We sell spraying equipment to growers and small contractors from a catalogue. We need a six-rotor crop-spraying drone that one crew can carry in a pick-up and refill in the field.

1. Volume: 300 a year. Crews replace damaged parts themselves with ordinary hand tools.
2. Payload: 30 litres of spray liquid, 30 kg. It can be filled from either side, and the tank lifts out for washing.
3. Spraying: a strip at least 5 m wide from 2 m above the crop, with a full tank emptied in 4 minutes or less.
4. Lift: at least 1.7 times the full take-off weight available for gusts.
5. Power: 51.8 V, to suit our chargers. One charge covers a full tank plus two minutes' flight out and two back, with a quarter left. The pack is changed without tools.
6. Mass: 32 kg with battery and empty tank.
7. Size: at most 3.3 m across in any direction when open. Folded without tools, and with nothing removed, it fits a load bed of 1.8 by 1.25 m.
8. Landing: it survives a firm landing with a full tank, nose or tail first, taken as twice its weight.
9. Spray outlets: at least 150 mm above the ground when parked. Each takes a 30 N sideways knock from the crop.
10. Environment: IP56, outdoors, wetted daily with farm chemicals. Parts under liquid pressure hold 4 bar.
11. Flight aids: it holds its height over the crop, detects obstacles ahead and sends the pilot a live picture.

The designer's answer:

## What 30 litres does to the aircraft

The mass target gives 62 kg at take-off. My running total of the pieces, wire and hose comes to about 38 kg dry, so I size everything for 68 kg, or 667 N. Each of six rotors then hovers at 111 N.

I choose a direct-drive outrunner with a 930 mm folding propeller and 220 N peak thrust. Six give 1,320 N, or 1.98 times the weight. The load cases are:

- **Arm:** 220 N at the rotor. At the rear fold joint's face, 619 mm away, that is 136 N m.
- **Landing:** 1,334 N on two skid tips, 667 N each.
- **Spray outlet:** 30 N at the nozzle tip.

## Layout and what loses

| Choice | Taken | Alternative, and why it loses |
|---|---|---|
| Rotors | six, at 111 N each | Eight would hover at 83 N, but add two drives of about 1.5 kg each to an aircraft already too heavy |
| Tank | rests on the side beams and reaches down between them | Slung wholly below them, with its floor left 348 mm above the ground, 279 x 258 x 302 mm holds under 22 litres |
| Arm tube | carbon, 1.3 kg for six | Aluminium of the same section weighs about 2.2 kg |
| Arm lock | threaded sleeve | Two cross pins 40 mm apart with 0.1 mm of play let the rotor move 0.1 / 40 x 619 = 1.5 mm |

One arm points ahead, one back, and four leave the corners. The closest motors are 986 mm apart, which leaves about 56 mm between propeller tips.

The tank's middle lies about 97 mm ahead of the frame's centre and the battery 130 mm behind it. This offsets only part of the liquid's moment, so the nose motor works hardest when full.

## A frame that carries arms, tank and legs

The frame is welded from 40 x 40 x 2 mm box, with 20 mm wide cross beams. The stubs reach about 50 MPa, for example at the rear arm's screw holes: 220 N x 683 mm over 3,018 mm³, against about 110 MPa where welding softens the metal.

The legs are 28 x 1.5 mm tube, leaning out 17 degrees. In a tail-first landing the loaded leg takes 667 x 532 / 400 = 890 N. At 178 mm from the socket's mouth this gives 158 N m over 785 mm³, or 202 MPa against a yield of about 240. That ignores the help of the cross brace. The socket's weld takes 890 N x 194 mm over 2,033 mm³, or 85 MPa of that 110. Legs 110 mm shorter would see 163 MPa, but would leave the folded nose and tail outlets only about 50 mm above the ground.

## Folding and locking six arms

Each joint has a pivot at one side and a sleeve that works as a union nut. It screws on the fixed root, and its lip pulls a 45 degree cone so that the two faces close. The 136 N m becomes about 2.9 kN across the 47 mm joint, carried by faces and sleeve. Keeping the faces fully pressed would take 136 N m x 1,340 mm² / 10,490 mm³ = 17 kN, beyond a hand-tightened sleeve, so the joint's stiffness and wear under load are still to be measured. The eye has 0.2 mm of play on its pivot, so the pivot is spared.

The sleeve comes off its thread in 5.5 turns and slides back, 70 mm in all. A sprung button behind it stops it from running back in flight. Disc springs and bronze shoes give about 10 N m of friction, so a folded arm stays put.

Corner arms fold 100 degrees along the frame. The front stubs are 174 mm long and the rear ones 94 mm, so the front arms lie outside the rear. Nose and tail arms drop 69 degrees onto a stop, with their lamps about 123 mm above the ground.

## Motors, pumps and battery

| Drive | Needed | Available |
|---|---|---|
| Rotor | 5 N m estimated at 62 kg, so 5.5 at 68 kg | 5.5 N m rated, 12 peak |
| Pump | 5 L/min at 3 bar = 25 W | 60 W motor, about 45 W at the shaft |

The rotors have no continuous margin at full load, and the nose motor, which carries more than its share, runs somewhat above its rating until the tank begins to empty.

Twelve 110-02 tips pass 9.4 L/min at 3 bar. A full tank lasts 30 / 9.4 = 3.2 minutes.

The pack is 14 cells, 30 Ah. Estimated hover current is 200 A full and 92 A empty; the program's notes give 171 and 70 A, for the target mass. Spraying takes 146 A x 3.2 min = 7.8 Ah, and the flights out and back 6.7 and 3.1 Ah. That leaves about 12 Ah, or 41 percent.

## Pieces and how they are made

At 300 aircraft a year, moulds and extrusion dies pay where a piece repeats. Pressing tools do not, so sheet parts are cut and bent.

| Pieces | Material | Process and what it asks |
|---|---|---|
| Beams, stubs, legs, skids, stems | aluminium 6061-T6 | sawn and drilled, cable slots milled; straight cuts and plain holes |
| Hinge roots and sockets | 6061-T6 | turned, then milled |
| Lock sleeves, motor mounts | 6061-T6 | cut from extrusion, then machined; constant outer section |
| Propeller hubs | 6061-T6 | milled; blade seats and pilot bore in one set-up |
| Trays, deck, cradle, hangers | aluminium 5052-H32, 2 mm | laser cut and bent |
| Tees, yokes | PA6-GF30 | moulded; 0.6 degree draft in bores |
| Hose clips | PA6 | moulded |
| Covers | ASA, 2 mm | moulded; 4 degree skirt |
| Tank | HDPE, 3 mm | rotationally moulded; large radii |
| Filler necks, tank bungs | HDPE | turned, spin welded to the tank |
| Battery guides | PA12 | nylon powder printing; no tool for two a set |

Motors, controllers, blades, carbon tubes, pumps, nozzles, pack and sensors are bought. Two radars look ahead and down, and a camera looks ahead. Two satellite receivers 772 mm apart give the heading, so no compass stands near the power leads.

## Getting power and liquid past the folds

Motor leads run inside the arms through a 24 mm way at each hinge, with slack for folding. Each motor has an 80 A fuse, because 1.7 times lift draws 33 x 1.7^1.5 = 73 A on average, too much for a 60 A one. The main leads are bolted to two power boards under the covers, where foam seals close both bays.

The right pump feeds the front three arms and the left pump the rear three. The 8 mm hoses hang under the arms in clips. The corner nozzle tips hang 371 mm below the arm axis.

## Build and service

The frame is welded and anodised first. Each arm is built, wired and run on the bench, then goes into its stub with eight screws, plus the stop's two bolts at nose and tail. Trays, boards and pumps follow, then landing gear, cradle, deck and electronics, covers, tank, propellers and battery.

The tank comes out after the pack is lifted out, two hoses are pulled from their self-sealing elbows and four keeper screws are removed. The pack needs only its strap buckle and latched plug.

Crews can't weld, so the frame is sold as a spare with rivet nuts, grommets, trays, bay seals, satellite receivers, camera and status lamp in place, leads and plugs included. They move the other parts over with hand tools, and seal the tray grommets from the tube of sealant that comes with it.

## Check against the brief

| Need | Verdict |
|---|---|
| 300 a year, hand tools | Met: arms, legs and propellers are screwed or bolted, and the welded frame is a spare that takes the other parts over |
| 30 litres | To be tested with water: about 30.4 litres to the filler lip, little to spare |
| Fill from both sides, tank out | Met: two necks; four screws, with the pack out first |
| 5 m strip | To be tested: nozzles span 1.98 m and 110 degree fans add 5.7 m at 2 m, before rotor wash |
| Empty in 4 min | Met if the tips get 3 bar: 3.2 min; the pressure lost on the way is to be tested |
| 1.7 times lift | Met for gusts of about a second: 1.98 on peak thrust; longer pulls at 1.7 times draw 438 A, above the pack's 300 A fuse, and may exceed the nose motor's 80 A one (step 2) |
| 51.8 V, charge | Voltage met; 41 percent left is an estimate to be flown |
| Pack change | Met: no tools |
| 32 kg | **Missed:** about 38 kg (step 3) |
| Open size 3.3 m | Met: 2.95 m over the tips |
| Folded 1.8 x 1.25 m | Met: about 1.56 x 1.07 m |
| Landing | Leg 890 x 178 / 785 = 202 MPa of about 240, socket weld 85 of about 110; to be drop-tested |
| Outlets 150 mm up | Met: 299 mm at the lowest with the arms open, and 655 - (403 x sin 69° + 326 x cos 69°) = 162 mm at the nose and tail openings when folded, where the nozzles' valves and caps hang to about 146 mm |
| 30 N knock | Stem 46 MPa of about 240; the yokes' twist and the grip of the single-screw clamps at nose and tail are to be tested |
| IP56, farm chemicals | To be tested; spray solvents may attack the ASA covers, polycarbonate lamps and polyurethane hoses, so soak samples of these first |
| 4 bar | Manifold walls under 1 MPa; whole circuit to be tested |
| Flight aids | Fitted; to be tested |

The excess mass is the main weakness, because it uses up the motors' continuous margin. The load falls as soon as spraying starts, but the flight out is flown full, so I can't accept this as it is. If a rotor fails with a full tank, balancing on four needs 167 N and about 8.2 N m each. That is above the rated torque, so the pilot must land at once. The four can't correct pitch, roll and heading independently, so the aircraft may spin on the way down; whether the flight controller can land it like that must be proved before release. The 33 A x 1.5^1.5 = 61 A that each draws would be at the limit of a 60 A fuse, but is within the 80 A fitted.

None of the following is in the model below yet. All three steps hold up its release, as does proof of that landing on four rotors.

1. Fit larger motors, rated above the nose rotor's full-tank torque, which is to be worked out, and test them at 8.2 N m for as long as a landing takes. They add mass.
2. Test leads and contacts for heat at 1.7 times lift, which is 73 A at each motor and 3 x 73 = 219 A at each power board's 160 A terminals. All six then draw 6 x 73 = 438 A, so test that the pack's 300 A slow fuse and protection board, and the fuse of the harder-worked nose motor, hold for as long as a gust lasts. Whatever doesn't must be replaced: thicker leads, terminals rated for 219 A, a pack fuse, protection board, plug and socket for 438 A, or a larger fuse for the nose motor.
3. Ask the buyer whether 38 kg plus the motors' extra will do; a 25 Ah pack would save only about 1.5 kg.

design.py (build123d, millimetres) builds the pieces and their assembly, and ends with product, the parts list, where each made piece names the folder of its shop programs. Its other words: bodies: what moves as one, the first standing still; joins: how the copies of a body hold; joints: a tree, each at 0 in the pose drawn; stops: copies that meet at the end of a range; order: each copy with the way it comes from, and how far; show: about six seconds of the product at work; carries: the load of its use; yearly: how many are made in a year; spec: the ratings, loads, sizes and flows of such a product; drives: what moves each axis; tools: tool points with their payload; balances: it walks, flies, swims or balances; harnesses: wires and cables with their ends, holds and runs, cut to length; tolerances: datums, sizes and fits that matter, by piece. Part 1 of 4:

FILE: design.py
import functools
import math
from collections import defaultdict, namedtuple

from build123d import *


# Six-rotor crop sprayer with a 30 litre drop-in tank. x is forward, y to the aircraft's left.


def sin(a): return math.sin(math.radians(a))
def cos(a): return math.cos(math.radians(a))
def tan(a): return math.tan(math.radians(a))


BOTH = (1, -1)
CLEAR = {3: 3.4, 4: 4.5, 5: 5.5}  # ISO 273 medium
PITCH = {3: 0.5, 4: 0.7, 5: 0.8, 6: 1}  # ISO 261 coarse
RIVET_HOLE, RIVET_HEAD, RIVET_LENGTH, RIVET_THREAD = 6, 7, 8, 4.5  # flush M4 rivet nuts, as set
CLINCH_HOLE, STANDOFF_HOLE, STANDOFF_H = 5.4, 4.2, 8
SHEET, BEND_R = 2, 2
DRAFT = 0.6  # bores of mouldings

# Frame: 40 x 40 x 2 and 20 x 40 x 2 box section
ARM_Z, BEAM, BEAM_WALL = 560, 40, 2
FRAME_LOW, FRAME_TOP = ARM_Z - BEAM / 2, ARM_Z + BEAM / 2
BEAM_Y, END_X, KNEE_Y, SWEEP = 150, 380, 128, 10
BAY_Y = BEAM_Y - BEAM / 2
SIDE_HALF = END_X + (BEAM_Y - KNEE_Y) * tan(SWEEP) - BEAM / 2 / cos(SWEEP)
CROSS_W, CROSS_X = 20, (254, -60, -200)
FRONT_STUB, REAR_STUB, CENTRE_STUB = 174, 94, 42
LEAD_WAY, ARM_SLOT_Y, MAIN_SLOT_X = 24, (84, 102), (282, 300)  # cable ways
PLUG_WAY, GROMMET_HOLE, LINK_X, COAX_WAY, COAX_AT = 28, 18, 300, 8, 30
AERIAL_AT, AERIAL_HOLE = 128, 6.5
TRAY_SCREW_X, DECK_SCREW_X, CROSS_SCREW_Y, MANIFOLD_Y = (262, 335), (280, 345), 30, 16
MANIFOLD_SCREW_Y = 10
DECK_EAR_X, DECK_EAR_Y, DECK_EAR = 370, 52, 8  # two ears hold the deck on the end beam, clear of the stub's weld
DECK_SCREWS = [*[(x, s * BEAM_Y) for x in DECK_SCREW_X for s in BOTH], *[(DECK_EAR_X, s * DECK_EAR_Y) for s in BOTH]]
SOCKET_X, SOCKET_SCREWS = -62, 22

# Landing gear
LEG_X, LEG_LEAN, LEG_D, LEG_WALL = 200, 17, 28, 1.5
SKID_D, SKID_WALL, SKID_LENGTH, SKID_Z = 25, 1.5, 664, 16
GROUND = -110  # in the heights used here; it leaves the folded nose and tail outlets 160 up, and the placed copies are raised to stand on 0
LEG_RUN = (FRAME_LOW - GROUND - SKID_Z) / cos(LEG_LEAN)
LEG_SOCKET_D, LEG_SOCKET_WALL, LEG_SOCKET_LENGTH, LEG_BOLT = 34, 2.9, 55, 36
Tee = namedtuple("Tee", "run_d run_length branch_d floor mouth bolt")
TEE_WALL, TEE_PLAY = 2.85, 0.1
SKID_TEE = Tee(SKID_D, 56, LEG_D, 16, 54, 38)
BRACE_D, BRACE_WALL, BRACE_AT = 18, 1.5, 366
BRACE_TEE = Tee(LEG_D, 44, BRACE_D, 20, 48, 36)
BRACE_R, BRACE_SWING, BRACE_RUN = 54, 20, 112  # its ends stand square to the legs, swung away from the tank
BRACE_Z = FRAME_LOW - BRACE_AT * cos(LEG_LEAN)
BRACE_START = Vector(0, -BEAM_Y - BRACE_AT * sin(LEG_LEAN), 0)
BRACE_WAY = Vector(sin(BRACE_SWING), cos(BRACE_SWING) * cos(LEG_LEAN), -cos(BRACE_SWING) * sin(LEG_LEAN))
BRACE_KNEE = BRACE_START + BRACE_WAY * BRACE_RUN
RADAR_Y, RADAR_TILT, RADAR_BOLT_Y, HEIGHT_RADAR_Y = -100, 15, (-54, -138), -122

# Fold joint: x along the arm from the stub's end, the pin along z, folding toward +y
# The sleeve is a union nut: it screws on the root, and its lip draws the socket's cone, and so its face, against the root.
JOINT_D, JOINT_FACE, JOINT_BORE = 49.8, 41, 24  # an XT90 plug passes the bore
FOLD, DROOP = 100, 69  # nose and tail arm swing down to a stop, their lamps 123 above the ground
BUSH_D, BUSH_BORE, BUSH_LENGTH = JOINT_BORE + 0.4, 11, 10  # grips the arm's lead
SPIGOT, SPIGOT_LENGTH, SPIGOT_D = 35.7, 30, 48.8
ROOT_SCREW_X = (-7, -23)
ROOT_SCREWS = [(x, y) for x in ROOT_SCREW_X for y in (13.5, -13.5)]  # on two opposite faces
ROOT_TAP, ROOT_DRILL = 10, 13
LOCK_THREAD, LOCK_PITCH, LOCK_FROM, LOCK_TO = 52, 2, 5, 17  # M52 x 2 on the root
SEAL_CORD, SEAL_GROOVE, SEAL_ROOT, SEAL_SQUEEZE = 1.5, 3, 49.5, 0.2  # a greased O-ring, which the sleeve meets in its last turn and a half
PIN_D, PIN_Y, PIN_BACK, EYE_D = 6, 15.5, 11, 6.2  # the eye's play leaves the pivot free of the locked arm's load
PIN_SHOULDER, PIN_THREAD, PIN_HEAD_D, PIN_HEAD_H = 16, 9.5, 10, 4.5  # ISO 7379
PIN_X = JOINT_FACE - PIN_BACK
# Five disc springs press two bronze shoes on the tongue with 2.7 kN: 10 N m of friction keeps a folded arm where it is put.
# The pivot is turned in until the arm has that friction, and high-strength thread lock keeps it there.
TONGUE, KNUCKLE_R, SHOE_T, FORK_BACK = 9, 8, 1.2, 9.7
DISCS, DISC_D, DISC_T, DISC_RISE, DISC_SQUEEZE = 5, 15, 0.7, 0.4, 0.3
PIN_TAKE_UP = 1  # room under the pivot's shoulder for setting the friction
CHEEK = TONGUE / 2 + SHOE_T
PIN_Z = CHEEK + DISCS * DISC_T + DISC_RISE - DISC_SQUEEZE
PIN_SEAT = PIN_Z - PIN_SHOULDER - PIN_TAKE_UP
FORK_TOP, FORK_DEPTH = PIN_Z + 0.5, PIN_BACK + FORK_BACK
HEEL = JOINT_D / 2 - PIN_Y - KNUCKLE_R  # folded, this 45 degree heel of the tongue lies on a flat of the root
SOCKET_SHOULDER, SOCKET_LENGTH, SOCKET_TAIL, SOCKET_FLOOR = 21, 55, 45, 4
SOCKET_WAY_Y, WAY_CHAMFER = -7, 1.5  # the cable way lies beside the tongue
TUBE_RIVET_AT, TUBE_RIVET_HOLE, TUBE_RIVET_SPOT, TUBE_RIVET_SEAT = 14, 4.1, 9, 22.6  # two rivets clock the bonded tube
SLEEVE_D, SLEEVE_START, SLEEVE_LENGTH, SLEEVE_TRAVEL = 60, 1, 69, 70
SLEEVE_BORE, SLEEVE_LIP, SLEEVE_MOUTH = JOINT_D + 0.1, SOCKET_TAIL + 0.2, SEAL_ROOT + 2 * (SEAL_CORD - SEAL_SQUEEZE)
SLEEVE_THREAD, SLEEVE_RELIEF, SLEEVE_CONE = (LOCK_FROM, LOCK_TO), 4, JOINT_FACE + SOCKET_SHOULDER - SLEEVE_START
FLUTES, FLUTE_D, SLEEVE_NOSE, SLEEVE_NOSE_D = 12, 56, 12, 52
CATCH_D, CATCH_LENGTH, CATCH_TOP, BUTTON_D, BUTTON_TRAVEL = 6, 11, 22.2, 4, 2.2  # a button springs up behind the tight sleeve
CATCH_AT = SLEEVE_START + SLEEVE_LENGTH - JOINT_FACE + BUTTON_D / 2 + 0.2
STOP_T, STOP_LOW = 10, 42.5  # under the nose and tail stub
COLLAR_D, COLLAR_LENGTH, COLLAR_AT = 45, 45, 165

# Arms; the motor's frame has its origin on the tube's axis under the shaft
CORNER_RUN, CENTRE_MOTOR_X = 754, 975
TUBE_D, TUBE_WALL, TUBE_PAST, GLUE = 40, 2, 35, 0.2
TUBE_START = JOINT_FACE + SOCKET_FLOOR
REACH = {"Front": CORNER_RUN - FRONT_STUB, "Rear": CORNER_RUN - REAR_STUB, "Centre": CENTRE_MOTOR_X - END_X - BEAM / 2 - CENTRE_STUB}
CLIPS = {"Front": (-355, -180), "Rear": (-415, -262), "Centre": (-365,)}
CLIP_W, CLIP_WALL, CLIP_SCREW, CLIP_EYE, CLIP_SLIT = 8, 2.5, 27, 36, 1.5
MOUNT_FROM, MOUNT_TO, MOUNT_D, DECK_W, DECK_TOP, DECK_T, DECK_R = -76, 45, 45, 64, 26, 4, 12
LUG_W, LUG_LOW, SLIT, CLAMP_Z, CLAMP_X = 18, -35, 2, -28.5, (-55, 32)
MOTOR_HOLE, ESC_X, ESC_SCREW_Y, SPOUT_D, SPOUT_Z = 27, -64, 26.5, 14.5, 12
SPOUT_HOLE, SPOUT_SLOT = 16, 9  # the lead goes through with its XT90 plug on
LAMP_SCREW_X, LAMP_SCREW, LAMP_GROOVE_D, LAMP_GROOVE_W = 40, 8, 35, 3.4  # a set screw under the motor keeps the lamp by a groove in its spigot
CORNER_DROP_X, CENTRE_DROP_X, DROP_CLAMP_LENGTH = -22, -100, 44
BELL_D, BELL_LOW, BELL_TOP, SHAFT_D = 104, 11, 57, 12  # above the motor's foot
STATOR_D, STATOR_LOW, STATOR_H, TEETH, MAGNETS, BEARING_Z = 96, 17, 20, 36, 42, (8, 38)
HUB_Z = DECK_TOP + BELL_TOP
PROP_R, PIVOT_R, BLADE_ROOT_R, BLADE_T, BLADE_STOW = 465, 34, 15, 9.8, 95
HUB_W, HUB_T = 30, 11
HUB_SCREW, HUB_SEAT, HUB_FOOT, HUB_FOOT_X = 9, 6, 3.5, 26  # the feet take the blade bolts' whole thread
WASHER_T, WAVE_GAP, STRAP_W, STRAP_T = 1.6, 0.6, 20, 3
SHOULDER_D, SHOULDER, SHOULDER_THREAD = 8, 20, 11  # ISO 7379
BLADE_STACK = BLADE_T + 2 * WASHER_T + STRAP_T + WAVE_GAP
SHOULDER_SEAT = SHOULDER - BLADE_STACK  # the shoulder stands in the hub, so the thread takes no shear
SEAT_POSITION, EYE_POSITION = 0.03, 0.05  # hub's seats and strap's eyes lie so true that both bolts go in
HUB_H = HUB_T + BLADE_T
HUB_BLOCK = PIVOT_R - (BLADE_ROOT_R - HUB_W / 2 * cos(BLADE_STOW)) / sin(BLADE_STOW)  # its corners stop the blades
# Blade sections: distance from the pivot, leading edge, chord, thickness, pitch angle
BLADE = [(21, 14, 28, 8, 0), (36, 15, 33, 8, 7), (58, 19, 52, 8, 17), (84, 24, 74, 8, 21), (112, 27, 83, 7.5, 20), (160, 27, 78, 6.5, 17),
         (230, 24, 66, 5, 14), (300, 20, 54, 4, 12), (370, 15, 42, 3, 10), (410, 11, 33, 2.4, 9), (PROP_R - PIVOT_R, 6, 24, 1.8, 8)]

# Spray drops; a yoke's origin is on its cross bolt
HEAD_D, HEAD_T, HEAD_NECK, HEAD_LENGTH, HEAD_BOLT, HEAD_PLAY = 42, 4, 25, 26, 16, 0.1
HEAD_SCREWS = [(a * 16, b * 5) for a in BOTH for b in BOTH]
STEM_D, STEM_WALL, STEM_LONG, STEM_SHORT = 20, 1, 202, 172
YOKE_WIDE, YOKE_NARROW, YOKE_FALL, YOKE_FLOOR = 145, 82, 40, 11
YOKE_HUB_D, YOKE_LOW, YOKE_TOP, BRANCH_W, BRANCH_H, YOKE_WALL = 27, -14, 18, 17, 22, 2.5
BOSS_D, BOSS_H = 20, 28
RIB_T, RIB_PITCH = 1.4, 14
PORT, PORT_PITCH, PORT_DRILL = 12, 1, 11  # M12 x 1 on nozzles, elbows, pumps and manifolds
HOSE_D, BRANCH_HOSE_D, SUCTION_D = 8, 6, 12
ELBOW_MOUTH, SPLIT_UP, SPLIT_ARM, SPLIT_FALL, SPLIT_OUT = (22, 0, 15), 14, 22, 30, 7
NOZZLE_CAP_Z = -58
MANIFOLD_X, MANIFOLD_W, MANIFOLD_H, INLET_X, OUTLET_X, GALLERY = (346, 412), 30, 24, 360, 392, 8
FITTING_OUT, METER_LENGTH = 14, 56
PUMP_X, PUMP_Y, PUMP_Z, PUMP_W, PUMP_HEAD, PUMP_PORT_Z, PUMP_INLET = 290, 88, 440, 70, 42, 44, (0, 58, 16)
PUMP_SCREW_Y, PUMP_SCREW_Z, HANGER_X, HANGER_Y = 24, 8, 15, (6, 26)

# Tank: faces as (point, outward normal) for y >= 0
TANK_WALL, TANK_R, TANK_LOW_R, TANK_NOOK, TANK_EDGE = 3, 12, 22, 2, 6
NECK_X, NECK_Y, NECK_Z, NECK_TILT = 86, 125, 705, 42
NECK_D, NECK_PITCH, NECK_H, NECK_BORE, NECK_HOLE = 90, 3, 22, 76, 82  # M90 x 3
CAP_D, CAP_H, CAP_WALL, CAP_RIBS = 106, 24, 2.5, 16
CAP_THREAD, CAP_RELIEF, VENT_D = 15, 3, 6
GASKET_D, GASKET_T, GASKET_GAP = 85.5, 3, 2  # foam, squeezed by a third
TANK_TOP = [((0, 0, FRAME_TOP), (0, 0, -1)), ((0, 168, 0), (0, 1, 0)), ((-46, 0, 0), (-1, 0, 0)), ((241, 0, 0), (1, 0, 0)), ((0, 0, 742), (0, 0, 1)),
            ((0, NECK_Y, NECK_Z), (0, sin(NECK_TILT), cos(NECK_TILT))), ((241, 0, 700), (sin(20), 0, cos(20))), ((-46, 0, 728), (-sin(15), 0, cos(15))),
            ((214, 168, 0), (cos(25), sin(25), 0)), ((-36, 168, 0), (-cos(15), sin(15), 0))]
TANK_BACK, TANK_FRONT, TANK_FLOOR, FLOOR_FALL, DRAIN_X, SUMP = -42, 237, 238, 4, 165, 20  # the floor falls to a drain
TANK_LOW = [((0, 0, 640), (0, 0, 1)), ((0, BAY_Y - 1, FRAME_TOP), (0, cos(3), -sin(3))), ((TANK_BACK, 0, 0), (-1, 0, 0)), ((TANK_FRONT, 0, 0), (1, 0, 0)),
            ((0, 0, TANK_FLOOR), (0, 0, -1)), ((-45, 0, 280), (-cos(45), 0, -sin(45))),
            ((DRAIN_X - SUMP, 0, TANK_FLOOR), (-sin(FLOOR_FALL), 0, -cos(FLOOR_FALL))), ((0, SUMP, TANK_FLOOR), (0, sin(FLOOR_FALL), -cos(FLOOR_FALL)))]
WELL_X, OUTLET_Y, OUTLET_Z = 204, 21, 258
BUNG_D, BUNG_PITCH, BUNG_H, BUNG_BORE, BUNG_HOLE = 24, 1.5, 12, 16, 20  # M24 x 1.5 under both outlets and the drain cap
KEEPER_W, KEEPER_REACH, KEEPER_LEG, POCKET_H = 84, 31, 14, 28  # two keepers hook into pockets behind the cross beams
KEEPER_R, KEEPER_Z = SHEET + BEND_R, (FRAME_LOW - 2 * SHEET, FRAME_LOW - SHEET)
# Hollows in the tank: x0, x1, half width, z0, z1, radius. Two steps and the channel on top, the bead and outlet well in front, the rear panel, the keepers' pockets
TANK_HOLLOWS = [(128, 300, 76, 723, 800, 8), (192, 300, 84, 705, 790, 6), (-100, 160, 58, 734, 800, 8),
                (TANK_FRONT - 2, 300, 96, 318, 340, 8), (WELL_X, 300, 46, 200, 480, 10), (-100, -40, 85, 645, 705, 8),
                *[(*x, KEEPER_W / 2 + KEEPER_R, z, z + POCKET_H, KEEPER_R) for x, z in zip(((CROSS_X[0] - KEEPER_REACH, 300), (-100, CROSS_X[1] + KEEPER_REACH)), KEEPER_Z)]]

# Covers: plan of the rim for y >= 0; roof rows are x, crown z, raised strip, ridge y and z, foot y and z, z at the outer edge
COVER_WALL, COVER_RIM, COVER_DRAFT, COVER_CORNER, COVER_BROW = 2, 526, 4, 16, 7
Cover = namedtuple("Cover", "plan roof")
FRONT_COVER = Cover([(246, 112), (215, 181), (358, 205), (418, 166), (446, 72)],
                    [(200, 664, 6, 126, 651, 180, 624, 608), (260, 665, 5, 122, 651, 176, 620, 605), (320, 658, 2, 112, 646, 170, 616, 600),
                     (380, 644, 0, 106, 636, 164, 612, 596), (425, 632, 0, 120, 622, 166, 606, 594), (465, 616, 0, 130, 606, 170, 598, 590)])
REAR_COVER = Cover([(200, 100), (192, 182), (358, 205), (418, 166), (446, 72)],
                   [(180, 686, 0, 104, 675, 152, 645, 622), (250, 679, 0, 122, 665, 168, 646, 618), (320, 663, 0, 138, 648, 180, 634, 608),
                    (380, 646, 0, 140, 631, 182, 617, 599), (425, 630, 0, 140, 616, 182, 605, 593), (465, 615, 0, 140, 603, 182, 596, 588)])
PANEL_HALF, PANEL_TOP, PANEL_DEPTH, NOTCH, CENTRE_NOTCH, NOTCH_PLAY = 58, 610, 2.5, 44, 50, 1
COVER_SCREW_UP, TAB_W, TAB_LENGTH, LAMP_Y, LAMP_HOLE = 12, 20, 22, -42, 8
GROMMETS, GROMMET_LIP = ((342, 112), (342, -112)), 2
BAY_SEAL_T, BAY_SEAL_SQUEEZE, BAY_WINDOW, BAY_WINDOW_R, SEAL_WAY, LAMP_WAY_X = 8, 1.2, (394, 165), 4, 4, 410
CAMERA_AT, CAMERA_SCREW, CAMERA_WAY = (420, 52), 12, 8

# Battery and cradle
BATTERY_X, BATTERY = -130, (110, 238, 290)
CRADLE_LOW, CRADLE_W, CRADLE_POST, CRADLE_RAIL_Z, CRADLE_BOLT_X, CRADLE_FLANGE = 356, 116, 12, 470, 20, 12
FLOOR_BOLT_UP, FLOOR_FLANGE = 10, 18
BATTERY_POST_Y, GUIDE_PLAY, GUIDE_H, GUIDE_FLARE, GUIDE_FOOT, GUIDE_REACH = 123, 1, 12, 6, 3, 16
CRADLE_PAD = (CRADLE_POST, BAY_Y - SHEET - BATTERY_POST_Y, 200)
BELT_W, BELT_T, BUCKLE_X = 25, 1.5, -34  # the strap round pack and cradle floor

# Electronics
BOARD_X, BOARD_T = 297, 2
POWER_BOARD = [(-30, 80), (10, 80), (10, 59), (31, 38)]
TERMINAL_X, TERMINAL_Y, TERMINAL_W, TERMINAL_H, LUG_T = {"GND": -22, "VBAT": -5}, {"Front": -72, "Rear": 72}, 10, 6, 1.5
TERMINAL_HOLE, TERMINAL_PINS = 1.5, [(2.54 * (i - 1.5), 2.54 * (k - 1.5)) for i in range(4) for k in range(4)]
POWER_HOLES = [(x, s * y) for x, y in ((24, 22), (-25, 56)) for s in BOTH]
REGULATOR_AT, REGULATOR, REGULATOR_T = (312, -88), (72, 62), 1.6
REGULATOR_HOLES = [(a * 31, b * 26) for a in BOTH for b in BOTH]
CONTROLLER_AT, CONTROLLER, PAD_T = (338, 0), (73, 46, 18), 3
RECEIVER_X, RECEIVER_FOOT, RECEIVER_D, RECEIVER_Z = 386, 24, 54, 32
RADIO_AT, RADIO = (306, 116), (60, 40, 16)
DECK_BACK, DECK_WAY_X, DECK_WAY_Y = 266, 294, 54  # the leads come up through a notch in the deck's back edge


# ---------------------------------------------------------------- features

Hole_ = namedtuple("Hole_", "at along d depth")
Flange = namedtuple("Flange", "x y heading width angle length holes")  # holes: across, up the leg, diameter
Blank = namedtuple("Blank", "outline windows holes flanges")  # windows: x, y, width, height; holes: x, y, diameter
CUT = Mode.SUBTRACT


def rod(d, start, end, mode=Mode.ADD):
    way = Vector(end) - Vector(start)
    with BuildSketch(Plane(start, z_dir=way)) as disc:
        Circle(d / 2)
    extrude(disc.sketch, way.length, mode=mode)


def drill(holes):
    for hole in holes:
        rod(hole.d, hole.at, Vector(hole.at) + Vector(hole.along) * hole.depth, CUT)


def polygon(points, plane=Plane.XY, r=0):
    if sum(a[0] * b[1] - a[1] * b[0] for a, b in zip(points, [*points[1:], points[0]])) < 0:
        points = points[::-1]
    with BuildSketch(plane) as shape:
        Polygon(*points, align=None)
        if r:
            fillet(shape.vertices(), r)
    return shape.sketch


def mirrored(half):
    return [*half, *[(x, -y) for x, y in half[::-1]]]


def block(x0, x1, y0, y1, z0, z1, r=0, mode=Mode.ADD):
    extrude(polygon([(x0, y0), (x1, y0), (x1, y1), (x0, y1)], Plane.XY.offset(z0), r), z1 - z0, mode=mode)


def turned(profile, at=Plane.XY, mode=Mode.ADD):
    """Revolves (diameter, height) points about the plane's normal."""
    side = Plane(at.origin, at.x_dir, -at.y_dir)
    revolve(polygon([(d / 2, z) for d, z in profile], side), Axis(at.origin, at.z_dir), mode=mode)


def hexagon(af, z0, z1, mode=Mode.ADD):
    with BuildSketch(Plane.XY.offset(z0)) as flats:
        RegularPolygon(af / 2, 6, major_radius=False)
    extrude(flats.sketch, z1 - z0, mode=mode)


def ring(d, wall, plane):
    with BuildSketch(plane) as section:
        Circle(d / 2)
        Circle(d / 2 - wall, mode=CUT)
    return section.sketch


def inset(points, by):
    """A clockwise polygon with every side moved inward."""
    moved = []
    for before, here, after in zip([points[-1], *points], points, [*points[1:], points[0]]):
        a, b = ((Vector(q) - Vector(p)).normalized().cross(Vector(0, 0, 1)) for p, q in ((before, here), (here, after)))
        moved.append(tuple(Vector(here) + (a + b) * (by / (1 + a.dot(b))))[:2])
    return moved


# ---------------------------------------------------------------- frame

Beam = namedtuple("Beam", "width start end mitres holes slots")  # slots in the -y wall: x0, x1


def top_holes(places, d, side=1):
    return [Hole_((x, y, side * BEAM / 2), (0, 0, -side), d, 2 * BEAM_WALL) for x, y in places]


def wall_hole(x, d, side, depth=2 * BEAM_WALL):
    return Hole_((x, side * BEAM / 2, 0), (0, -side, 0), d, depth)


def side_beam(way, holes, slots):
    """+y is outboard; way is the direction of the nose along x."""
    holes = holes + top_holes([(s * x, 0) for x in TRAY_SCREW_X for s in BOTH], RIVET_HOLE, -1) + top_holes([(way * x, 0) for x in DECK_SCREW_X], RIVET_HOLE)
    cradle = [way * BATTERY_X + s * CRADLE_BOLT_X for s in BOTH]
    holes += [wall_hole(x, RIVET_HOLE, -1) for x in cradle] + top_holes([(x, 0) for x in cradle], RIVET_HOLE)
    return Beam(BEAM, -SIDE_HALF, SIDE_HALF, (-SWEEP, SWEEP), holes, slots)


def stub(length, mitre, aerial=False, stop=False):
    holes = [hole for side in BOTH for hole in top_holes([(length + x, y) for x, y in ROOT_SCREWS], CLEAR[4], side)]
    if aerial:
        holes += top_holes([(COAX_AT, 0)], COAX_WAY) + top_holes([(AERIAL_AT, 0)], AERIAL_HOLE, -1)
    if stop:
        holes += [wall_hole(length + x, CLEAR[4], 1) for x in ROOT_SCREW_X]
    return Beam(BEAM, 0, length, (mitre, 0), holes, [])


BEAMS = {
    "Left beam": side_beam(1, [wall_hole(s * LINK_X, GROMMET_HOLE, -1) for s in BOTH], []),
    "Right beam": side_beam(-1, [wall_hole(-SOCKET_X, PLUG_WAY, 1), *[wall_hole(-SOCKET_X + s * SOCKET_SCREWS, RIVET_HOLE, 1) for s in BOTH]],
                            [MAIN_SLOT_X, (-MAIN_SLOT_X[1], -MAIN_SLOT_X[0])]),
    "End beam": Beam(BEAM, -KNEE_Y, KNEE_Y, (SWEEP / 2, -SWEEP / 2),
                     [wall_hole(0, PLUG_WAY, 1, BEAM + 2), *top_holes([(s * MANIFOLD_SCREW_Y - MANIFOLD_Y, 0) for s in BOTH], RIVET_HOLE, -1),
                      *top_holes([(s * DECK_EAR_Y, DECK_EAR_X - END_X) for s in BOTH], RIVET_HOLE)],
                     [ARM_SLOT_Y, (-ARM_SLOT_Y[1], -ARM_SLOT_Y[0])]),
    "Cross beam": Beam(CROSS_W, -BAY_Y, BAY_Y, (0, 0), top_holes([(s * CROSS_SCREW_Y, 0) for s in BOTH], RIVET_HOLE, -1), []),
    "Front left stub": stub(FRONT_STUB, -SWEEP / 2, True),
    "Front right stub": stub(FRONT_STUB, SWEEP / 2, True),
    "Rear left stub": stub(REAR_STUB, SWEEP / 2),
    "Rear right stub": stub(REAR_STUB, -SWEEP / 2),
    "Centre stub": stub(CENTRE_STUB, 0, stop=True),
}


def box_beam(beam):
    with BuildPart() as piece:
        with BuildSketch(Plane.YZ.offset(beam.start - BEAM)):
            RectangleRounded(beam.width, BEAM, BEAM_WALL)
            Rectangle(beam.width - 2 * BEAM_WALL, BEAM - 2 * BEAM_WALL, mode=CUT)
        extrude(amount=beam.end - beam.start + 2 * BEAM)
        for x, mitre, keep in zip((beam.start, beam.end), beam.mitres, (Keep.TOP, Keep.BOTTOM)):
            split(bisect_by=Plane((x, 0, 0), z_dir=(cos(mitre), -sin(mitre), 0)), keep=keep)
        for x0, x1 in beam.slots:
            with BuildSketch(Plane.XZ), Locations(((x0 + x1) / 2, 0)):
                SlotCenterToCenter(x1 - x0, LEAD_WAY)
            extrude(amount=BEAM, mode=CUT)
        drill(beam.holes)
        for hole in [h for h in beam.holes if h.d == RIVET_HOLE]:
            turned([(0, 0), (RIVET_HEAD, 0), (0, RIVET_HEAD / 2)], Plane(hole.at, z_dir=hole.along), CUT)
    return piece.part


def make_left_beam(): return box_beam(BEAMS["Left beam"])
def make_right_beam(): return box_beam(BEAMS["Right beam"])
def make_end_beam(): return box_beam(BEAMS["End beam"])
def make_cross_beam(): return box_beam(BEAMS["Cross beam"])
def make_front_left_stub(): return box_beam(BEAMS["Front left stub"])
def make_front_right_stub(): return box_beam(BEAMS["Front right stub"])
def make_rear_left_stub(): return box_beam(BEAMS["Rear left stub"])
def make_rear_right_stub(): return box_beam(BEAMS["Rear right stub"])
def make_centre_stub(): return box_beam(BEAMS["Centre stub"])


# ---------------------------------------------------------------- round tubes and landing gear

Tube = namedtuple("Tube", "d wall start end bevel holes")


def cross_hole(tube_d, z, screw, way):
    return Hole_((way[0] * tube_d / 2, way[1] * tube_d / 2, z), (-way[0], -way[1], 0), CLEAR[screw], tube_d + 2)


def leg():
    """Its bevelled top stands against the beam; it is drilled for a brace on either side."""
    holes = [cross_hole(LEG_D, -LEG_BOLT, 5, (1, 0)), cross_hole(LEG_D, SKID_TEE.bolt - LEG_RUN, 4, (0, 1))]
    holes += [cross_hole(LEG_D, -BRACE_AT, 4, (cos(BRACE_SWING), s * sin(BRACE_SWING))) for s in BOTH]
    return Tube(LEG_D, LEG_WALL, SKID_TEE.floor - LEG_RUN, 0, -LEG_LEAN, holes)


def stem(length, way):
    return Tube(STEM_D, STEM_WALL, -length, 0, 0, [cross_hole(STEM_D, HEAD_T - HEAD_BOLT, 3, (0, 1)), cross_hole(STEM_D, YOKE_FLOOR - length, 3, way)])


TUBES = {
    "Leg socket": Tube(LEG_SOCKET_D, LEG_SOCKET_WALL, -LEG_SOCKET_LENGTH, 0, -LEG_LEAN, [cross_hole(LEG_SOCKET_D, -LEG_BOLT, 5, (1, 0))]),
    "Front leg": leg(),
    "Rear leg": leg(),
    "Skid": Tube(SKID_D, SKID_WALL, -SKID_LENGTH / 2, SKID_LENGTH / 2, 0, [cross_hole(SKID_D, s * LEG_X, 4, (0, 1)) for s in BOTH]),
    "Long stem": stem(STEM_LONG, (0, 1)),
    "Short stem": stem(STEM_SHORT, (1, 0)),
}


def round_tube(tube):
    with BuildPart() as piece:
        extrude(ring(tube.d, tube.wall, Plane.XY.offset(tube.start)), tube.end - tube.start + tube.d)
        split(bisect_by=Plane((0, 0, tube.end), z_dir=(0, -sin(tube.bevel), cos(tube.bevel))), keep=Keep.BOTTOM)
        drill(tube.holes)
    return piece.part


def make_leg_socket(): return round_tube(TUBES["Leg socket"])
def make_front_leg(): return round_tube(TUBES["Front leg"])
def make_rear_leg(): return round_tube(TUBES["Rear leg"])
def make_skid(): return round_tube(TUBES["Skid"])
def make_long_stem(): return round_tube(TUBES["Long stem"])
def make_short_stem(): return round_tube(TUBES["Short stem"])


def tee_outside(d):
    return d + TEE_PLAY + 2 * TEE_WALL


def tee_pad(d):
    """Height of the flat under a cross bolt's head or nut."""
    return tee_outside(d) / 2 + 0.3


def tee_sockets(tee):
    """Plane, tube diameter, floor and mouth of the three sockets."""
    return [(Plane((0, 0, 0), (0, 0, 1), (cos(a), sin(a), 0)), d, floor, mouth) for a, d, floor, mouth in
            ((0, tee.run_d, 0, tee.run_length / 2), (180, tee.run_d, 0, tee.run_length / 2), (90, tee.branch_d, tee.floor, tee.mouth))]


def drafted_bore(d, floor, mouth):
    return [(0, floor), (d, floor), (d + 2 * abs(mouth - floor) * tan(DRAFT), mouth), (0, mouth)]


def tee_bolts(tee):
    return [(0, 0, tee.run_d), (0, tee.bolt, tee.branch_d)]


def tee_holes(tee):
    return [Hole_((x, y, tee_pad(d)), (0, 0, -1), CLEAR[4], 2 * tee_pad(d) + 2) for x, y, d in tee_bolts(tee)]


def tee_skin(tee):
    with BuildPart() as skin:
        rod(tee_outside(tee.run_d), (-tee.run_length / 2, 0, 0), (tee.run_length / 2, 0, 0))
        waist = min(tee_outside(tee.run_d) - 4, tee_outside(tee.branch_d) - 1)
        turned([(0, 0), (waist, 0), (tee_outside(tee.branch_d), tee.floor), (tee_outside(tee.branch_d), tee.mouth), (0, tee.mouth)], tee_sockets(tee)[2][0])
        for x, y, d in tee_bolts(tee):
            turned([(0, -tee_pad(d)), (9, -tee_pad(d)), (14, 0), (9, tee_pad(d)), (0, tee_pad(d))], Plane((x, y, 0)))
    return skin.part


def tee_cores(tee):
    """Plane and profile of each bore; the branch is cored through below its seat."""
    cores = [(plane, drafted_bore(d + TEE_PLAY, floor, mouth)) for plane, d, floor, mouth in tee_sockets(tee)]
    cores[2][1][:1] = [(0, 0), (tee.branch_d - 7, 0), (tee.branch_d - 3, tee.floor)]
    return cores


def tube_tee(tee):
    with BuildPart() as piece:
        add(tee_skin(tee))
        for plane, profile in tee_cores(tee):
            turned(profile, plane, CUT)
        drill(tee_holes(tee))
    return piece.part


def make_skid_tee(): return tube_tee(SKID_TEE)
def make_brace_tee(): return tube_tee(BRACE_TEE)


BRACE_END = BRACE_START + BRACE_WAY * (BRACE_TEE.floor + 0.5)


def brace_holes():
    across = Vector(0, sin(LEG_LEAN), cos(LEG_LEAN)).cross(BRACE_WAY)
    at = BRACE_START + BRACE_WAY * BRACE_TEE.bolt - across * BRACE_D / 2
    return [*[Hole_((at.X, s * at.Y, at.Z), (across.X, s * across.Y, across.Z), CLEAR[4], BRACE_D + 2) for s in BOTH],
            *[Hole_((BRACE_KNEE.X, y, BRACE_KNEE.Z + BRACE_D / 2), (0, 0, -1), CLEAR[4], BRACE_D + 2) for y in RADAR_BOLT_Y]]


def make_brace():
    with BuildPart() as piece:
        with BuildLine() as path:
            FilletPolyline(BRACE_END, BRACE_KNEE, *[(p.X, -p.Y, p.Z) for p in (BRACE_KNEE, BRACE_END)], radius=BRACE_R)
        sweep(ring(BRACE_D, BRACE_WALL, Plane(BRACE_END, z_dir=BRACE_WAY)), path.line)
        drill(brace_holes())
    return piece.part


def make_skid_cap():
    with BuildPart() as piece:
        turned([(0, 0), (SKID_D - 0.6, 0), (SKID_D - 0.6, -24), (SKID_D + 0.5, -26), (SKID_D + 4, -26), (2 * SKID_Z, -8), (2 * SKID_Z, 2), (2 * SKID_Z - 5, 5), (0, 5)])
    return piece.part


# ---------------------------------------------------------------- sheet metal

def flange_root(flange):
    return Pos(flange.x, flange.y) * Rot(0, 0, flange.heading)


def flange_face(flange, across=0, up=0):
    """A place on a flange's outer face: x up the leg, z out of the face."""
    return flange_root(flange) * Pos(0, 0, SHEET + BEND_R) * Rot(0, -flange.angle, 0) * Pos(up, across, -SHEET - BEND_R) * Rot(180, 0, 0)


def base_sketch(blank):
    with BuildSketch() as base:
        add(polygon(blank.outline, r=3))
        for flange in blank.flanges:
            with Locations(flange_root(flange)):
                Rectangle(10, flange.width, align=(Align.MAX, Align.CENTER))
        for x, y, width, height in blank.windows:
            with Locations((x, y)):
                RectangleRounded(width, height, 5, mode=CUT)
        for x, y, d in blank.holes:
            with Locations((x, y)):
                Circle(d / 2, mode=CUT)
    return base.sketch


def leg_sketch(flange):
    with BuildSketch() as flat:
        Rectangle(flange.length, flange.width, align=(Align.MIN, Align.CENTER))
        fillet(flat.vertices().group_by(Axis.X)[-1], 3)
        for across, up, d in flange.holes:
            with Locations((up, across)):
                Circle(d / 2, mode=CUT)
    return flat.sketch


def bent_sheet(blank):
    with BuildPart() as piece:
        extrude(base_sketch(blank), SHEET)
        for flange in blank.flanges:
            root, half = flange_root(flange), flange.width / 2
            edge = root * polygon([(-half, 0), (half, 0), (half, SHEET), (-half, SHEET)], Plane.YZ)
            revolve(edge, Axis((0, 0, SHEET + BEND_R), (0, -1, 0)).located(root), flange.angle)
            extrude(flange_face(flange) * Rot(180, 0, 0) * leg_sketch(flange), SHEET)
    return piece.part


def cover_tab(a, b, share, back=0, hole=CLINCH_HOLE):
    """A tray's tab that lies against the inside of the cover's wall from a to b."""
    out = Vector(0, 0, 1).cross((Vector(b) - Vector(a)).normalized())
    short = (FRAME_LOW + BEND_R - COVER_RIM) * tan(COVER_DRAFT) + (SHEET + BEND_R + COVER_WALL + back) / cos(COVER_DRAFT)
    root = Vector(a) + (Vector(b) - Vector(a)) * share - out * short
    return Flange(root.X, root.Y, math.degrees(math.atan2(out.Y, out.X)), TAB_W, 90 + COVER_DRAFT, TAB_LENGTH, [(0, COVER_SCREW_UP, hole)])


def cover_tabs(cover):
    plan = mirrored(cover.plan)
    return [cover_tab(plan[k], plan[k + 1], share) for k, share in ((1, 0.6), (3, 0.7), (5, 0.3), (7, 0.4))]


def tray(cover, back, cross_x, holes, tabs=()):
    """The floor under a cover, bedded on the beams in sealant."""
    rim, stop_x = inset(mirrored(cover.plan), 13)[2:5], END_X + BEAM / 2 + CENTRE_STUB - SPIGOT_LENGTH - 1
    outline = mirrored([*back, *rim, (rim[-1][0], STOP_T / 2 + 1), (stop_x, STOP_T / 2 + 1)])
    holes = holes + [(x, s * BEAM_Y, CLEAR[4]) for x in TRAY_SCREW_X for s in BOTH] + [(END_X, MANIFOLD_Y + s * MANIFOLD_SCREW_Y, CLEAR[4]) for s in BOTH]
    holes += [(BOARD_X + x, y, STANDOFF_HOLE) for x, y in POWER_HOLES] + [(cross_x, s * CROSS_SCREW_Y, CLEAR[4]) for s in BOTH]
    return Blank(outline, [], holes, [*cover_tabs(cover), *tabs])


TRAY_HALF = BEAM_Y + BEAM / 2 + 2
NOSE = REAR_COVER.plan[-1]
LAMP_TAB = cover_tab(NOSE, (NOSE[0], 0), 1 - LAMP_Y / NOSE[1], PANEL_DEPTH + 2.5, LAMP_HOLE)
CRADLE_FLAT, CRADLE_H = CRADLE_W / 2 - SHEET - BEND_R, FRAME_TOP - CRADLE_LOW
FLOOR_HALF = BAY_Y - 2 * SHEET - BEND_R
FLOOR_BOLT_Z = SHEET + BEND_R + FLOOR_BOLT_UP
RAIL = CRADLE_RAIL_Z - CRADLE_LOW
HANGER_ROOT = PUMP_W / 2 - BEND_R
HANGER_DROP = FRAME_LOW - 2 * SHEET - BEND_R - PUMP_Z - PUMP_SCREW_Z
HEIGHT_RADAR_SCREWS = [(-26, HEIGHT_RADAR_Y + s * 20) for s in BOTH]
BLANKS = {
    "Front tray": tray(FRONT_COVER, [(CROSS_X[0] - CROSS_W / 2 + 2, TRAY_HALF)], CROSS_X[0],
                       [*[(x, y, GROMMET_HOLE) for x, y in GROMMETS], *[(PUMP_X + a * HANGER_X, b * (PUMP_Y + y), CLEAR[4]) for y in HANGER_Y for a in BOTH for b in BOTH],
                        (*CAMERA_AT, CAMERA_WAY), *[(CAMERA_AT[0], CAMERA_AT[1] + s * CAMERA_SCREW, CLEAR[3]) for s in BOTH]]),
    "Rear tray": tray(REAR_COVER, [(LEG_X - 8, BAY_Y - 18), (LEG_X + 24, BAY_Y + 14), (LEG_X + 24, TRAY_HALF)], -CROSS_X[2], [(*GROMMETS[1], GROMMET_HOLE)], [LAMP_TAB]),
    "Deck": Blank(mirrored([(DECK_WAY_X, DECK_WAY_Y), (DECK_BACK, DECK_WAY_Y), (DECK_BACK, 162), (356, 162), (356, DECK_EAR_Y + DECK_EAR),
                            *[(DECK_EAR_X + DECK_EAR, DECK_EAR_Y + s * DECK_EAR) for s in BOTH], (372, 28)]), [],
                  [*[(x, y, CLEAR[4]) for x, y in DECK_SCREWS],
                   *[(REGULATOR_AT[0] + x, REGULATOR_AT[1] + y, STANDOFF_HOLE) for x, y in REGULATOR_HOLES]], []),
    "Cradle side": Blank(mirrored([(0, CRADLE_FLAT), (CRADLE_H, CRADLE_FLAT)]),
                         [((a + b) / 2, 0, b - a, 2 * (CRADLE_FLAT - CRADLE_POST)) for a, b in ((22, RAIL - 6), (RAIL + 6, CRADLE_H - BEAM))],
                         [(x, s * CRADLE_BOLT_X, CLEAR[4]) for x in (FLOOR_BOLT_Z, ARM_Z - CRADLE_LOW) for s in BOTH],
                         [Flange(CRADLE_H / 2, s * CRADLE_FLAT, s * 90, CRADLE_H, 90, CRADLE_FLANGE, []) for s in BOTH]),
    "Cradle floor": Blank(mirrored([(-CRADLE_FLAT + 2, FLOOR_HALF), (CRADLE_FLAT - 2, FLOOR_HALF)]), [(0, s * 57, 64, 82) for s in BOTH], [],
                          [Flange(0, s * FLOOR_HALF, s * 90, 2 * CRADLE_FLAT - 4, 90, FLOOR_FLANGE, [(k * CRADLE_BOLT_X, FLOOR_BOLT_UP, CLEAR[4]) for k in BOTH]) for s in BOTH]),
    "Tank keeper": Blank(mirrored([(-8, KEEPER_W / 2), (KEEPER_REACH - KEEPER_R, KEEPER_W / 2)]), [], [(0, s * CROSS_SCREW_Y, CLEAR[4]) for s in BOTH],
                         [Flange(KEEPER_REACH - KEEPER_R, 0, 0, KEEPER_W, 90, KEEPER_LEG, [])]),
    "Pump hanger": Blank(mirrored([(-HANGER_ROOT, 34), (-2, 34)]), [], [(-HANGER_X, s * y, CLINCH_HOLE) for y in HANGER_Y for s in BOTH],  # for either side
                         [Flange(-HANGER_ROOT, 0, 180, 68, 90, HANGER_DROP + 14, [(s * PUMP_SCREW_Y, HANGER_DROP, CLEAR[4]) for s in BOTH])]),
    "Radar bracket": Blank([(-72, -156), (-24, -156), (-12, -145), (22, -145), (22, -44), (-14, -44), (-72, -88)], [],
                           [*[(0, y, CLEAR[4]) for y in RADAR_BOLT_Y], *[(x, y, CLEAR[3]) for x, y in HEIGHT_RADAR_SCREWS]],
                           [Flange(26, RADAR_Y, 0, 62, 90 + RADAR_TILT, 42, [(s * 20, 32, CLEAR[3]) for s in BOTH])]),
}


def make_front_tray(): return bent_sheet(BLANKS["Front tray"])
def make_rear_tray(): return bent_sheet(BLANKS["Rear tray"])
def make_deck(): return bent_sheet(BLANKS["Deck"])
def make_cradle_side(): return bent_sheet(BLANKS["Cradle side"])
def make_cradle_floor(): return bent_sheet(BLANKS["Cradle floor"])
def make_tank_keeper(): return bent_sheet(BLANKS["Tank keeper"])
def make_pump_hanger(): return bent_sheet(BLANKS["Pump hanger"])
def make_radar_bracket(): return bent_sheet(BLANKS["Radar bracket"])


def make_battery_guide():
    """A funnel round one end of the battery bay; its origin is the bay's middle, on top of the frame."""
    x, y = BATTERY[0] / 2 + GUIDE_PLAY, BATTERY_POST_Y + GUIDE_PLAY / 2
    with BuildPart() as piece:
        block(-x - GUIDE_FLARE - 2, x + GUIDE_FLARE + 2, y - GUIDE_REACH, y + GUIDE_FLARE + 2, 0, GUIDE_H, 2)
        block(-CRADLE_BOLT_X - 10, CRADLE_BOLT_X + 10, y, BEAM_Y + 8, 0, GUIDE_FOOT, 5)
        loft([polygon(mirrored([(s * (x + out), y + out) for s in BOTH]), Plane.XY.offset(z)) for z, out in ((0, 0), (2, 0), (GUIDE_H, GUIDE_FLARE))], ruled=True, mode=CUT)
        drill([Hole_((s * CRADLE_BOLT_X, BEAM_Y, 0), (0, 0, 1), CLEAR[4], GUIDE_FOOT) for s in BOTH])
    return piece.part


def make_cradle_pad():
    with BuildPart() as piece:
        Box(*CRADLE_PAD, align=(Align.CENTER, Align.CENTER, Align.MAX))
    return piece.part


# ---------------------------------------------------------------- covers and tank

def roof_section(row, wall):
    x, crown, strip, ridge_y, ridge_z, foot_y, foot_z, edge_z = row
    arch = lambda y: crown - strip - (crown - strip - ridge_z) * (y / ridge_y) ** 2
    flank = (foot_z - ridge_z) / (foot_y - ridge_y)
    half = [(30, arch(30) + strip), (62, arch(62) + strip), (69, arch(69) + strip), (75, arch(75)), (82, arch(82)), (ridge_y - 8, arch(ridge_y - 8)),
            (ridge_y, ridge_z), (ridge_y + 8, ridge_z + 9 * flank), (foot_y, foot_z), (230, edge_z)]
    line = [*[(-y, z) for y, z in half[::-1]], *half]
    points = [Vector(x, y, z) for y, z in inset([(-300, edge_z - 10), *line, (300, edge_z - 10)], wall * 1.03)[1:-1]]
    spans = len(points) - 3
    top = Edge.make_bspline(points, [0] * 3 + list(range(spans + 1)) + [spans] * 3, 3)
    corners = [points[-1], Vector(x, 230, COVER_RIM - 20), Vector(x, -230, COVER_RIM - 20), points[0]]
    return Face(Wire([top, *[Edge.make_line(a, b) for a, b in zip(corners, corners[1:])]]))


def cover_body(cover, wall=0, below=0):
    """The cover as a solid; with a wall, the room inside it."""
    panel = Plane((cover.plan[-1][0] - (PANEL_TOP - COVER_RIM) * tan(COVER_DRAFT) + PANEL_TOP * tan(1), 0, 0), (-sin(1), 0, cos(1)), (cos(1), 0, sin(1)))
    with BuildPart() as body:
        leans = [(z, (z - COVER_RIM) * tan(COVER_DRAFT) + wall / cos(COVER_DRAFT)) for z in (COVER_RIM - below, 710)]
        loft([polygon(inset(mirrored(cover.plan), lean), Plane.XY.offset(z)) for z, lean in leans], ruled=True)
        fillet([e for e in body.edges() if abs((e % 0).Z) > 0.5], COVER_CORNER - wall)
        loft([roof_section(row, wall) for row in cover.roof], mode=Mode.INTERSECT)
        roof = max((f for f in body.faces() if min(v.Z for v in f.vertices()) > ARM_Z), key=lambda f: len(f.edges()))
        fillet(roof.edges(), COVER_BROW - wall)
        loft([polygon(mirrored([(COVER_RIM - 20, PANEL_HALF + out + wall / 2), (PANEL_TOP + 20, PANEL_HALF + out + wall / 2)]), panel.offset(out - wall)) for out in (0, 8)],
             ruled=True, mode=CUT)  # the sunk panel runs out upward, so that it leaves the tool
    return body.part


def cover_notches():
    """Where the three arms pass the skirt: a place with x along the arm, and the width."""
    return [(Pos(END_X, 0), CENTRE_NOTCH), *[(Pos(END_X, s * KNEE_Y) * Rot(0, 0, s * (90 - SWEEP)), NOTCH) for s in BOTH]]


def cover_holes(cover):
    places = [(flange_face(tab, 0, COVER_SCREW_UP) * Pos(0, 0, COVER_WALL), CLEAR[4]) for tab in cover_tabs(cover)]
    if cover is REAR_COVER:
        places.append((flange_face(LAMP_TAB, 0, COVER_SCREW_UP) * Pos(0, 0, COVER_WALL + 2.5), LAMP_HOLE + 2))
    return [Hole_(tuple(p.position + (0, 0, FRAME_LOW - SHEET)), tuple(-p.z_axis.direction), d, 2 * COVER_WALL) for p, d in places]


def cover_moulding(cover):
    with BuildPart() as piece:
        add(cover_body(cover))
        add(cover_body(cover, COVER_WALL, 5), mode=CUT)
        over_beams = Pos(cover.plan[0][0] - 100, 0), 2 * (BEAM_Y + NOTCH_PLAY) + BEAM
        for place, width in [over_beams, *cover_notches()]:
            loft([place * polygon(mirrored([(x, width / 2 + down * tan(DRAFT)) for x in (0, 120)]), Plane.XY.offset(FRAME_TOP + NOTCH_PLAY - down))
                  for down in (0, 80)], ruled=True, mode=CUT)
    return piece.part


def cover_shell(cover):
    with BuildPart() as piece:
        add(cover_moulding(cover))
        drill([hole._replace(at=Vector(hole.at) - Vector(hole.along)) for hole in cover_holes(cover)])
    return piece.part


def make_front_cover(): return cover_shell(FRONT_COVER)
def make_rear_cover(): return cover_shell(REAR_COVER)


def seal_plan(cover, cross_x, lead):
    """Foam that lies on the frame round a bay; the cover's wall wipes over its free edge and bends it down. Outline, window and the place of the lead that comes up through it."""
    lean = (FRAME_TOP + BAY_SEAL_T - COVER_RIM) * tan(COVER_DRAFT) + COVER_WALL - BAY_SEAL_SQUEEZE
    (x, y), foot = BAY_WINDOW, RECEIVER_FOOT / 2 + 1
    half = inset(mirrored(cover.plan), lean)[:len(cover.plan)]
    half += [(half[-1][0], PANEL_HALF + 7), (half[-1][0] - PANEL_DEPTH / 2, PANEL_HALF + 2)]
    return mirrored(half), mirrored([(cross_x + CROSS_W / 2, y), (x, y), (x, 2 * foot), (RECEIVER_X + foot, foot)]), lead


BAY_SEALS = {"Front seal": seal_plan(FRONT_COVER, CROSS_X[0], CAMERA_AT), "Rear seal": seal_plan(REAR_COVER, 8 - CROSS_X[2], (LAMP_WAY_X, LAMP_Y))}


def bay_seal(name):
    outline, window, lead = BAY_SEALS[name]
    with BuildPart() as piece:
        extrude(polygon(outline, r=COVER_CORNER), BAY_SEAL_T)
        extrude(polygon(window, r=BAY_WINDOW_R), BAY_SEAL_T, mode=CUT)
        rod(SEAL_WAY, (*lead, 0), (*lead, BAY_SEAL_T), CUT)
    return piece.part


def make_front_seal(): return bay_seal("Front seal")
def make_rear_seal(): return bay_seal("Rear seal")


def faceted(faces, r, wall):
    """A body bounded by flat faces and their mirror images, with all edges rounded."""
    with BuildPart() as body:
        block(-200, 400, -300, 300, 100, 900)
        for point, normal in faces:
            for s in BOTH if normal[1] else (1,):
                face = Plane((point[0], s * point[1], point[2]), z_dir=(normal[0], s * normal[1], normal[2]))
                split(bisect_by=face.offset(-r), keep=Keep.BOTTOM)
        offset(amount=r - wall, kind=Kind.ARC)
    return body.part


def neck_place(side):
    return Pos(NECK_X, side * NECK_Y, NECK_Z) * Rot(-side * NECK_TILT, 0, 0)


def blended(body, other, r, cut=False):
    """Joins or cuts two bodies, and rounds the edges where they meet."""
    result = body - other if cut else body + other
    return result.fillet(r, new_edges(body, other, combined=result))

@functools.cache
def tank_body(wall=0):
    """The tank as a solid; with a wall, the room inside it."""
    shape = blended(faceted(TANK_TOP, TANK_R, wall), faceted(TANK_LOW, TANK_LOW_R, wall), TANK_NOOK + wall)
    for x0, x1, half, z0, z1, r in TANK_HOLLOWS:
        with BuildPart() as hollow:
            block(x0 - wall, x1 + wall, -half - wall, half + wall, z0 - wall, z1 + wall)
            fillet(hollow.edges(), r + wall)
        shape = blended(shape, hollow.part, TANK_EDGE - wall, cut=True)
    return shape


BUNGS = [*[Plane((WELL_X, s * OUTLET_Y, OUTLET_Z), z_dir=(1, 0, 0)) for s in BOTH], Plane((DRAIN_X, 0, TANK_FLOOR), z_dir=(0, 0, -1))]
TANK_HOLES = [*[Hole_(neck_place(s).position, -neck_place(s).z_axis.direction, NECK_HOLE, TANK_WALL + 1) for s in BOTH],
              *[Hole_(bung.origin, -bung.z_dir, BUNG_HOLE, 2 * TANK_WALL) for bung in BUNGS]]


def make_tank():
    with BuildPart() as piece:
        add(tank_body())
        add(tank_body(TANK_WALL), mode=CUT)
        drill(TANK_HOLES)
    return piece.part


def weld_neck(d, height, bore, hole):
    with BuildPart() as piece:
        turned([(bore, -TANK_WALL), (hole - 0.3, -TANK_WALL), (hole - 0.3, 0), (d, 0), (d, height - 1), (d - 2, height), (bore, height)])
    return piece.part


def make_filler_neck(): return weld_neck(NECK_D, NECK_H, NECK_BORE, NECK_HOLE)
def make_tank_bung(): return weld_neck(BUNG_D, BUNG_H, BUNG_BORE, BUNG_HOLE)


CAP_TOP = GASKET_GAP + 2 + CAP_WALL  # a cap's origin is on the neck's rim
CAP_LOW = CAP_TOP - CAP_H


def cap_skin():
    with BuildPart() as skin:
        turned([(0, CAP_LOW), (CAP_D, CAP_LOW), (CAP_D - 2, CAP_TOP - 2), (CAP_D - 6, CAP_TOP), (0, CAP_TOP)])
        for k in range(CAP_RIBS):
            loft([Rot(0, 0, k * 360 / CAP_RIBS) * polygon(mirrored([(CAP_D / 2 - 2, half), (CAP_D / 2 + out, half)]), Plane.XY.offset(z))
                  for z, half, out in ((CAP_LOW, 1.4, 2.5), (CAP_TOP - 3, 1, 1.2))])
    return skin.part


def cap_moulding():
    with BuildPart() as piece:
        add(cap_skin())
        turned(drafted_bore(GASKET_D, GASKET_GAP, CAP_LOW), mode=CUT)
        turned(drafted_bore(NECK_BORE, CAP_TOP - CAP_WALL, 0), mode=CUT)
        turned(drafted_bore(VENT_D, CAP_TOP, 0), mode=CUT)
        turned([(NECK_D + 4.4, CAP_LOW), (CAP_D - 4.4, CAP_LOW), (CAP_D - 6.6, GASKET_GAP), (NECK_D + 5.4, GASKET_GAP)], mode=CUT)
    return piece.part


def make_filler_cap():
    with BuildPart() as piece:
        add(cap_moulding())
        rod(NECK_D, (0, 0, CAP_LOW), (0, 0, CAP_LOW + CAP_THREAD + CAP_RELIEF), CUT)
    return piece.part


def make_cap_gasket():
    with BuildPart() as piece:
        extrude(ring(GASKET_D, (GASKET_D - NECK_BORE) / 2, Plane.XY), GASKET_T)
    return piece.part


def make_vent_valve():
    """A duckbill that lets air into the tank and no liquid out; its origin is under its flange."""
    with BuildPart() as piece:
        turned([(3.5, 1.2), (VENT_D + 4, 1.2), (VENT_D + 4, 0), (VENT_D + 0.4, 0), (VENT_D + 0.4, -CAP_WALL), (VENT_D + 2, -CAP_WALL),
                (VENT_D - 0.5, -CAP_WALL - 2), (1.5, -12), (0, -12), (0, -11), (3.5, -CAP_WALL - 2)])
    return piece.part


# ---------------------------------------------------------------- fold joint and arm

ROOT_PROFILE = [(JOINT_BORE, -SPIGOT_LENGTH), (SPIGOT_D - 4, -SPIGOT_LENGTH), (SPIGOT_D, 2 - SPIGOT_LENGTH), (SPIGOT_D, 0), (LOCK_THREAD, 0),
                (LOCK_THREAD, LOCK_FROM - SEAL_GROOVE), (SEAL_ROOT, LOCK_FROM - SEAL_GROOVE), (SEAL_ROOT, LOCK_FROM), (LOCK_THREAD, LOCK_FROM),
                (LOCK_THREAD, LOCK_TO - 1), (JOINT_D, LOCK_TO), (JOINT_D, JOINT_FACE - 0.5), (JOINT_D - 1, JOINT_FACE), (JOINT_BORE + 2, JOINT_FACE), (JOINT_BORE, JOINT_FACE - 1)]
STOP_THREADS = [Hole_((x, SPIGOT / 2, 0), (0, -1, 0), 4, SPIGOT / 2) for x in ROOT_SCREW_X]
HEEL_SEAT = Pos(PIN_X, PIN_Y) * Rot(0, 0, FOLD) * Pos(PIN_BACK - HEEL, KNUCKLE_R) * Rot(0, 0, 45)  # x along the folded heel, y into the root


def make_hinge_root():
    with BuildPart() as piece:
        turned(ROOT_PROFILE, Plane.YZ)
        with BuildSketch(Plane.YZ):
            Circle(LOCK_THREAD)
            Rectangle(SPIGOT, SPIGOT, mode=CUT)
        extrude(amount=-SPIGOT_LENGTH, mode=CUT)
        with BuildSketch(), Locations((PIN_X, PIN_Y)):
            Rectangle(2 * PIN_BACK, 2 * PIN_BACK, align=Align.MIN)
            Circle(PIN_BACK, mode=CUT)
        extrude(amount=JOINT_D, both=True, mode=CUT)
        block(JOINT_FACE - FORK_DEPTH, JOINT_FACE, 0, JOINT_D, -CHEEK, FORK_TOP, mode=CUT)
        with BuildSketch(Plane.XY.offset(-CHEEK)), Locations(HEEL_SEAT):
            Rectangle(2 * HEEL, HEEL, align=(Align.MIN, Align.MAX))
        extrude(amount=CHEEK + FORK_TOP, mode=CUT)
        for d, z in ((PIN_HEAD_D, 0), (PIN_D, PIN_SEAT), (5, -JOINT_D)):
            rod(d, (PIN_X, PIN_Y, z), (PIN_X, PIN_Y, JOINT_D), CUT)
        drill([Hole_((x, y, s * SPIGOT / 2), (0, 0, -s), d, depth) for s in BOTH for x, y in ROOT_SCREWS for d, depth in ((4, ROOT_TAP), (4 - PITCH[4], ROOT_DRILL))])
        drill(STOP_THREADS)
    return piece.part


SOCKET_CONE = (JOINT_D - SOCKET_TAIL) / 2
TUBE_RIVET_HOLES = [Hole_((TUBE_RIVET_AT, 0, s * JOINT_D / 2), (0, 0, -s), TUBE_RIVET_HOLE, 10) for s in BOTH]
CATCH_HOLES = [Hole_((CATCH_AT, -s * SOCKET_TAIL / 2, 0), (0, s, 0), CATCH_D, 8) for s in BOTH]
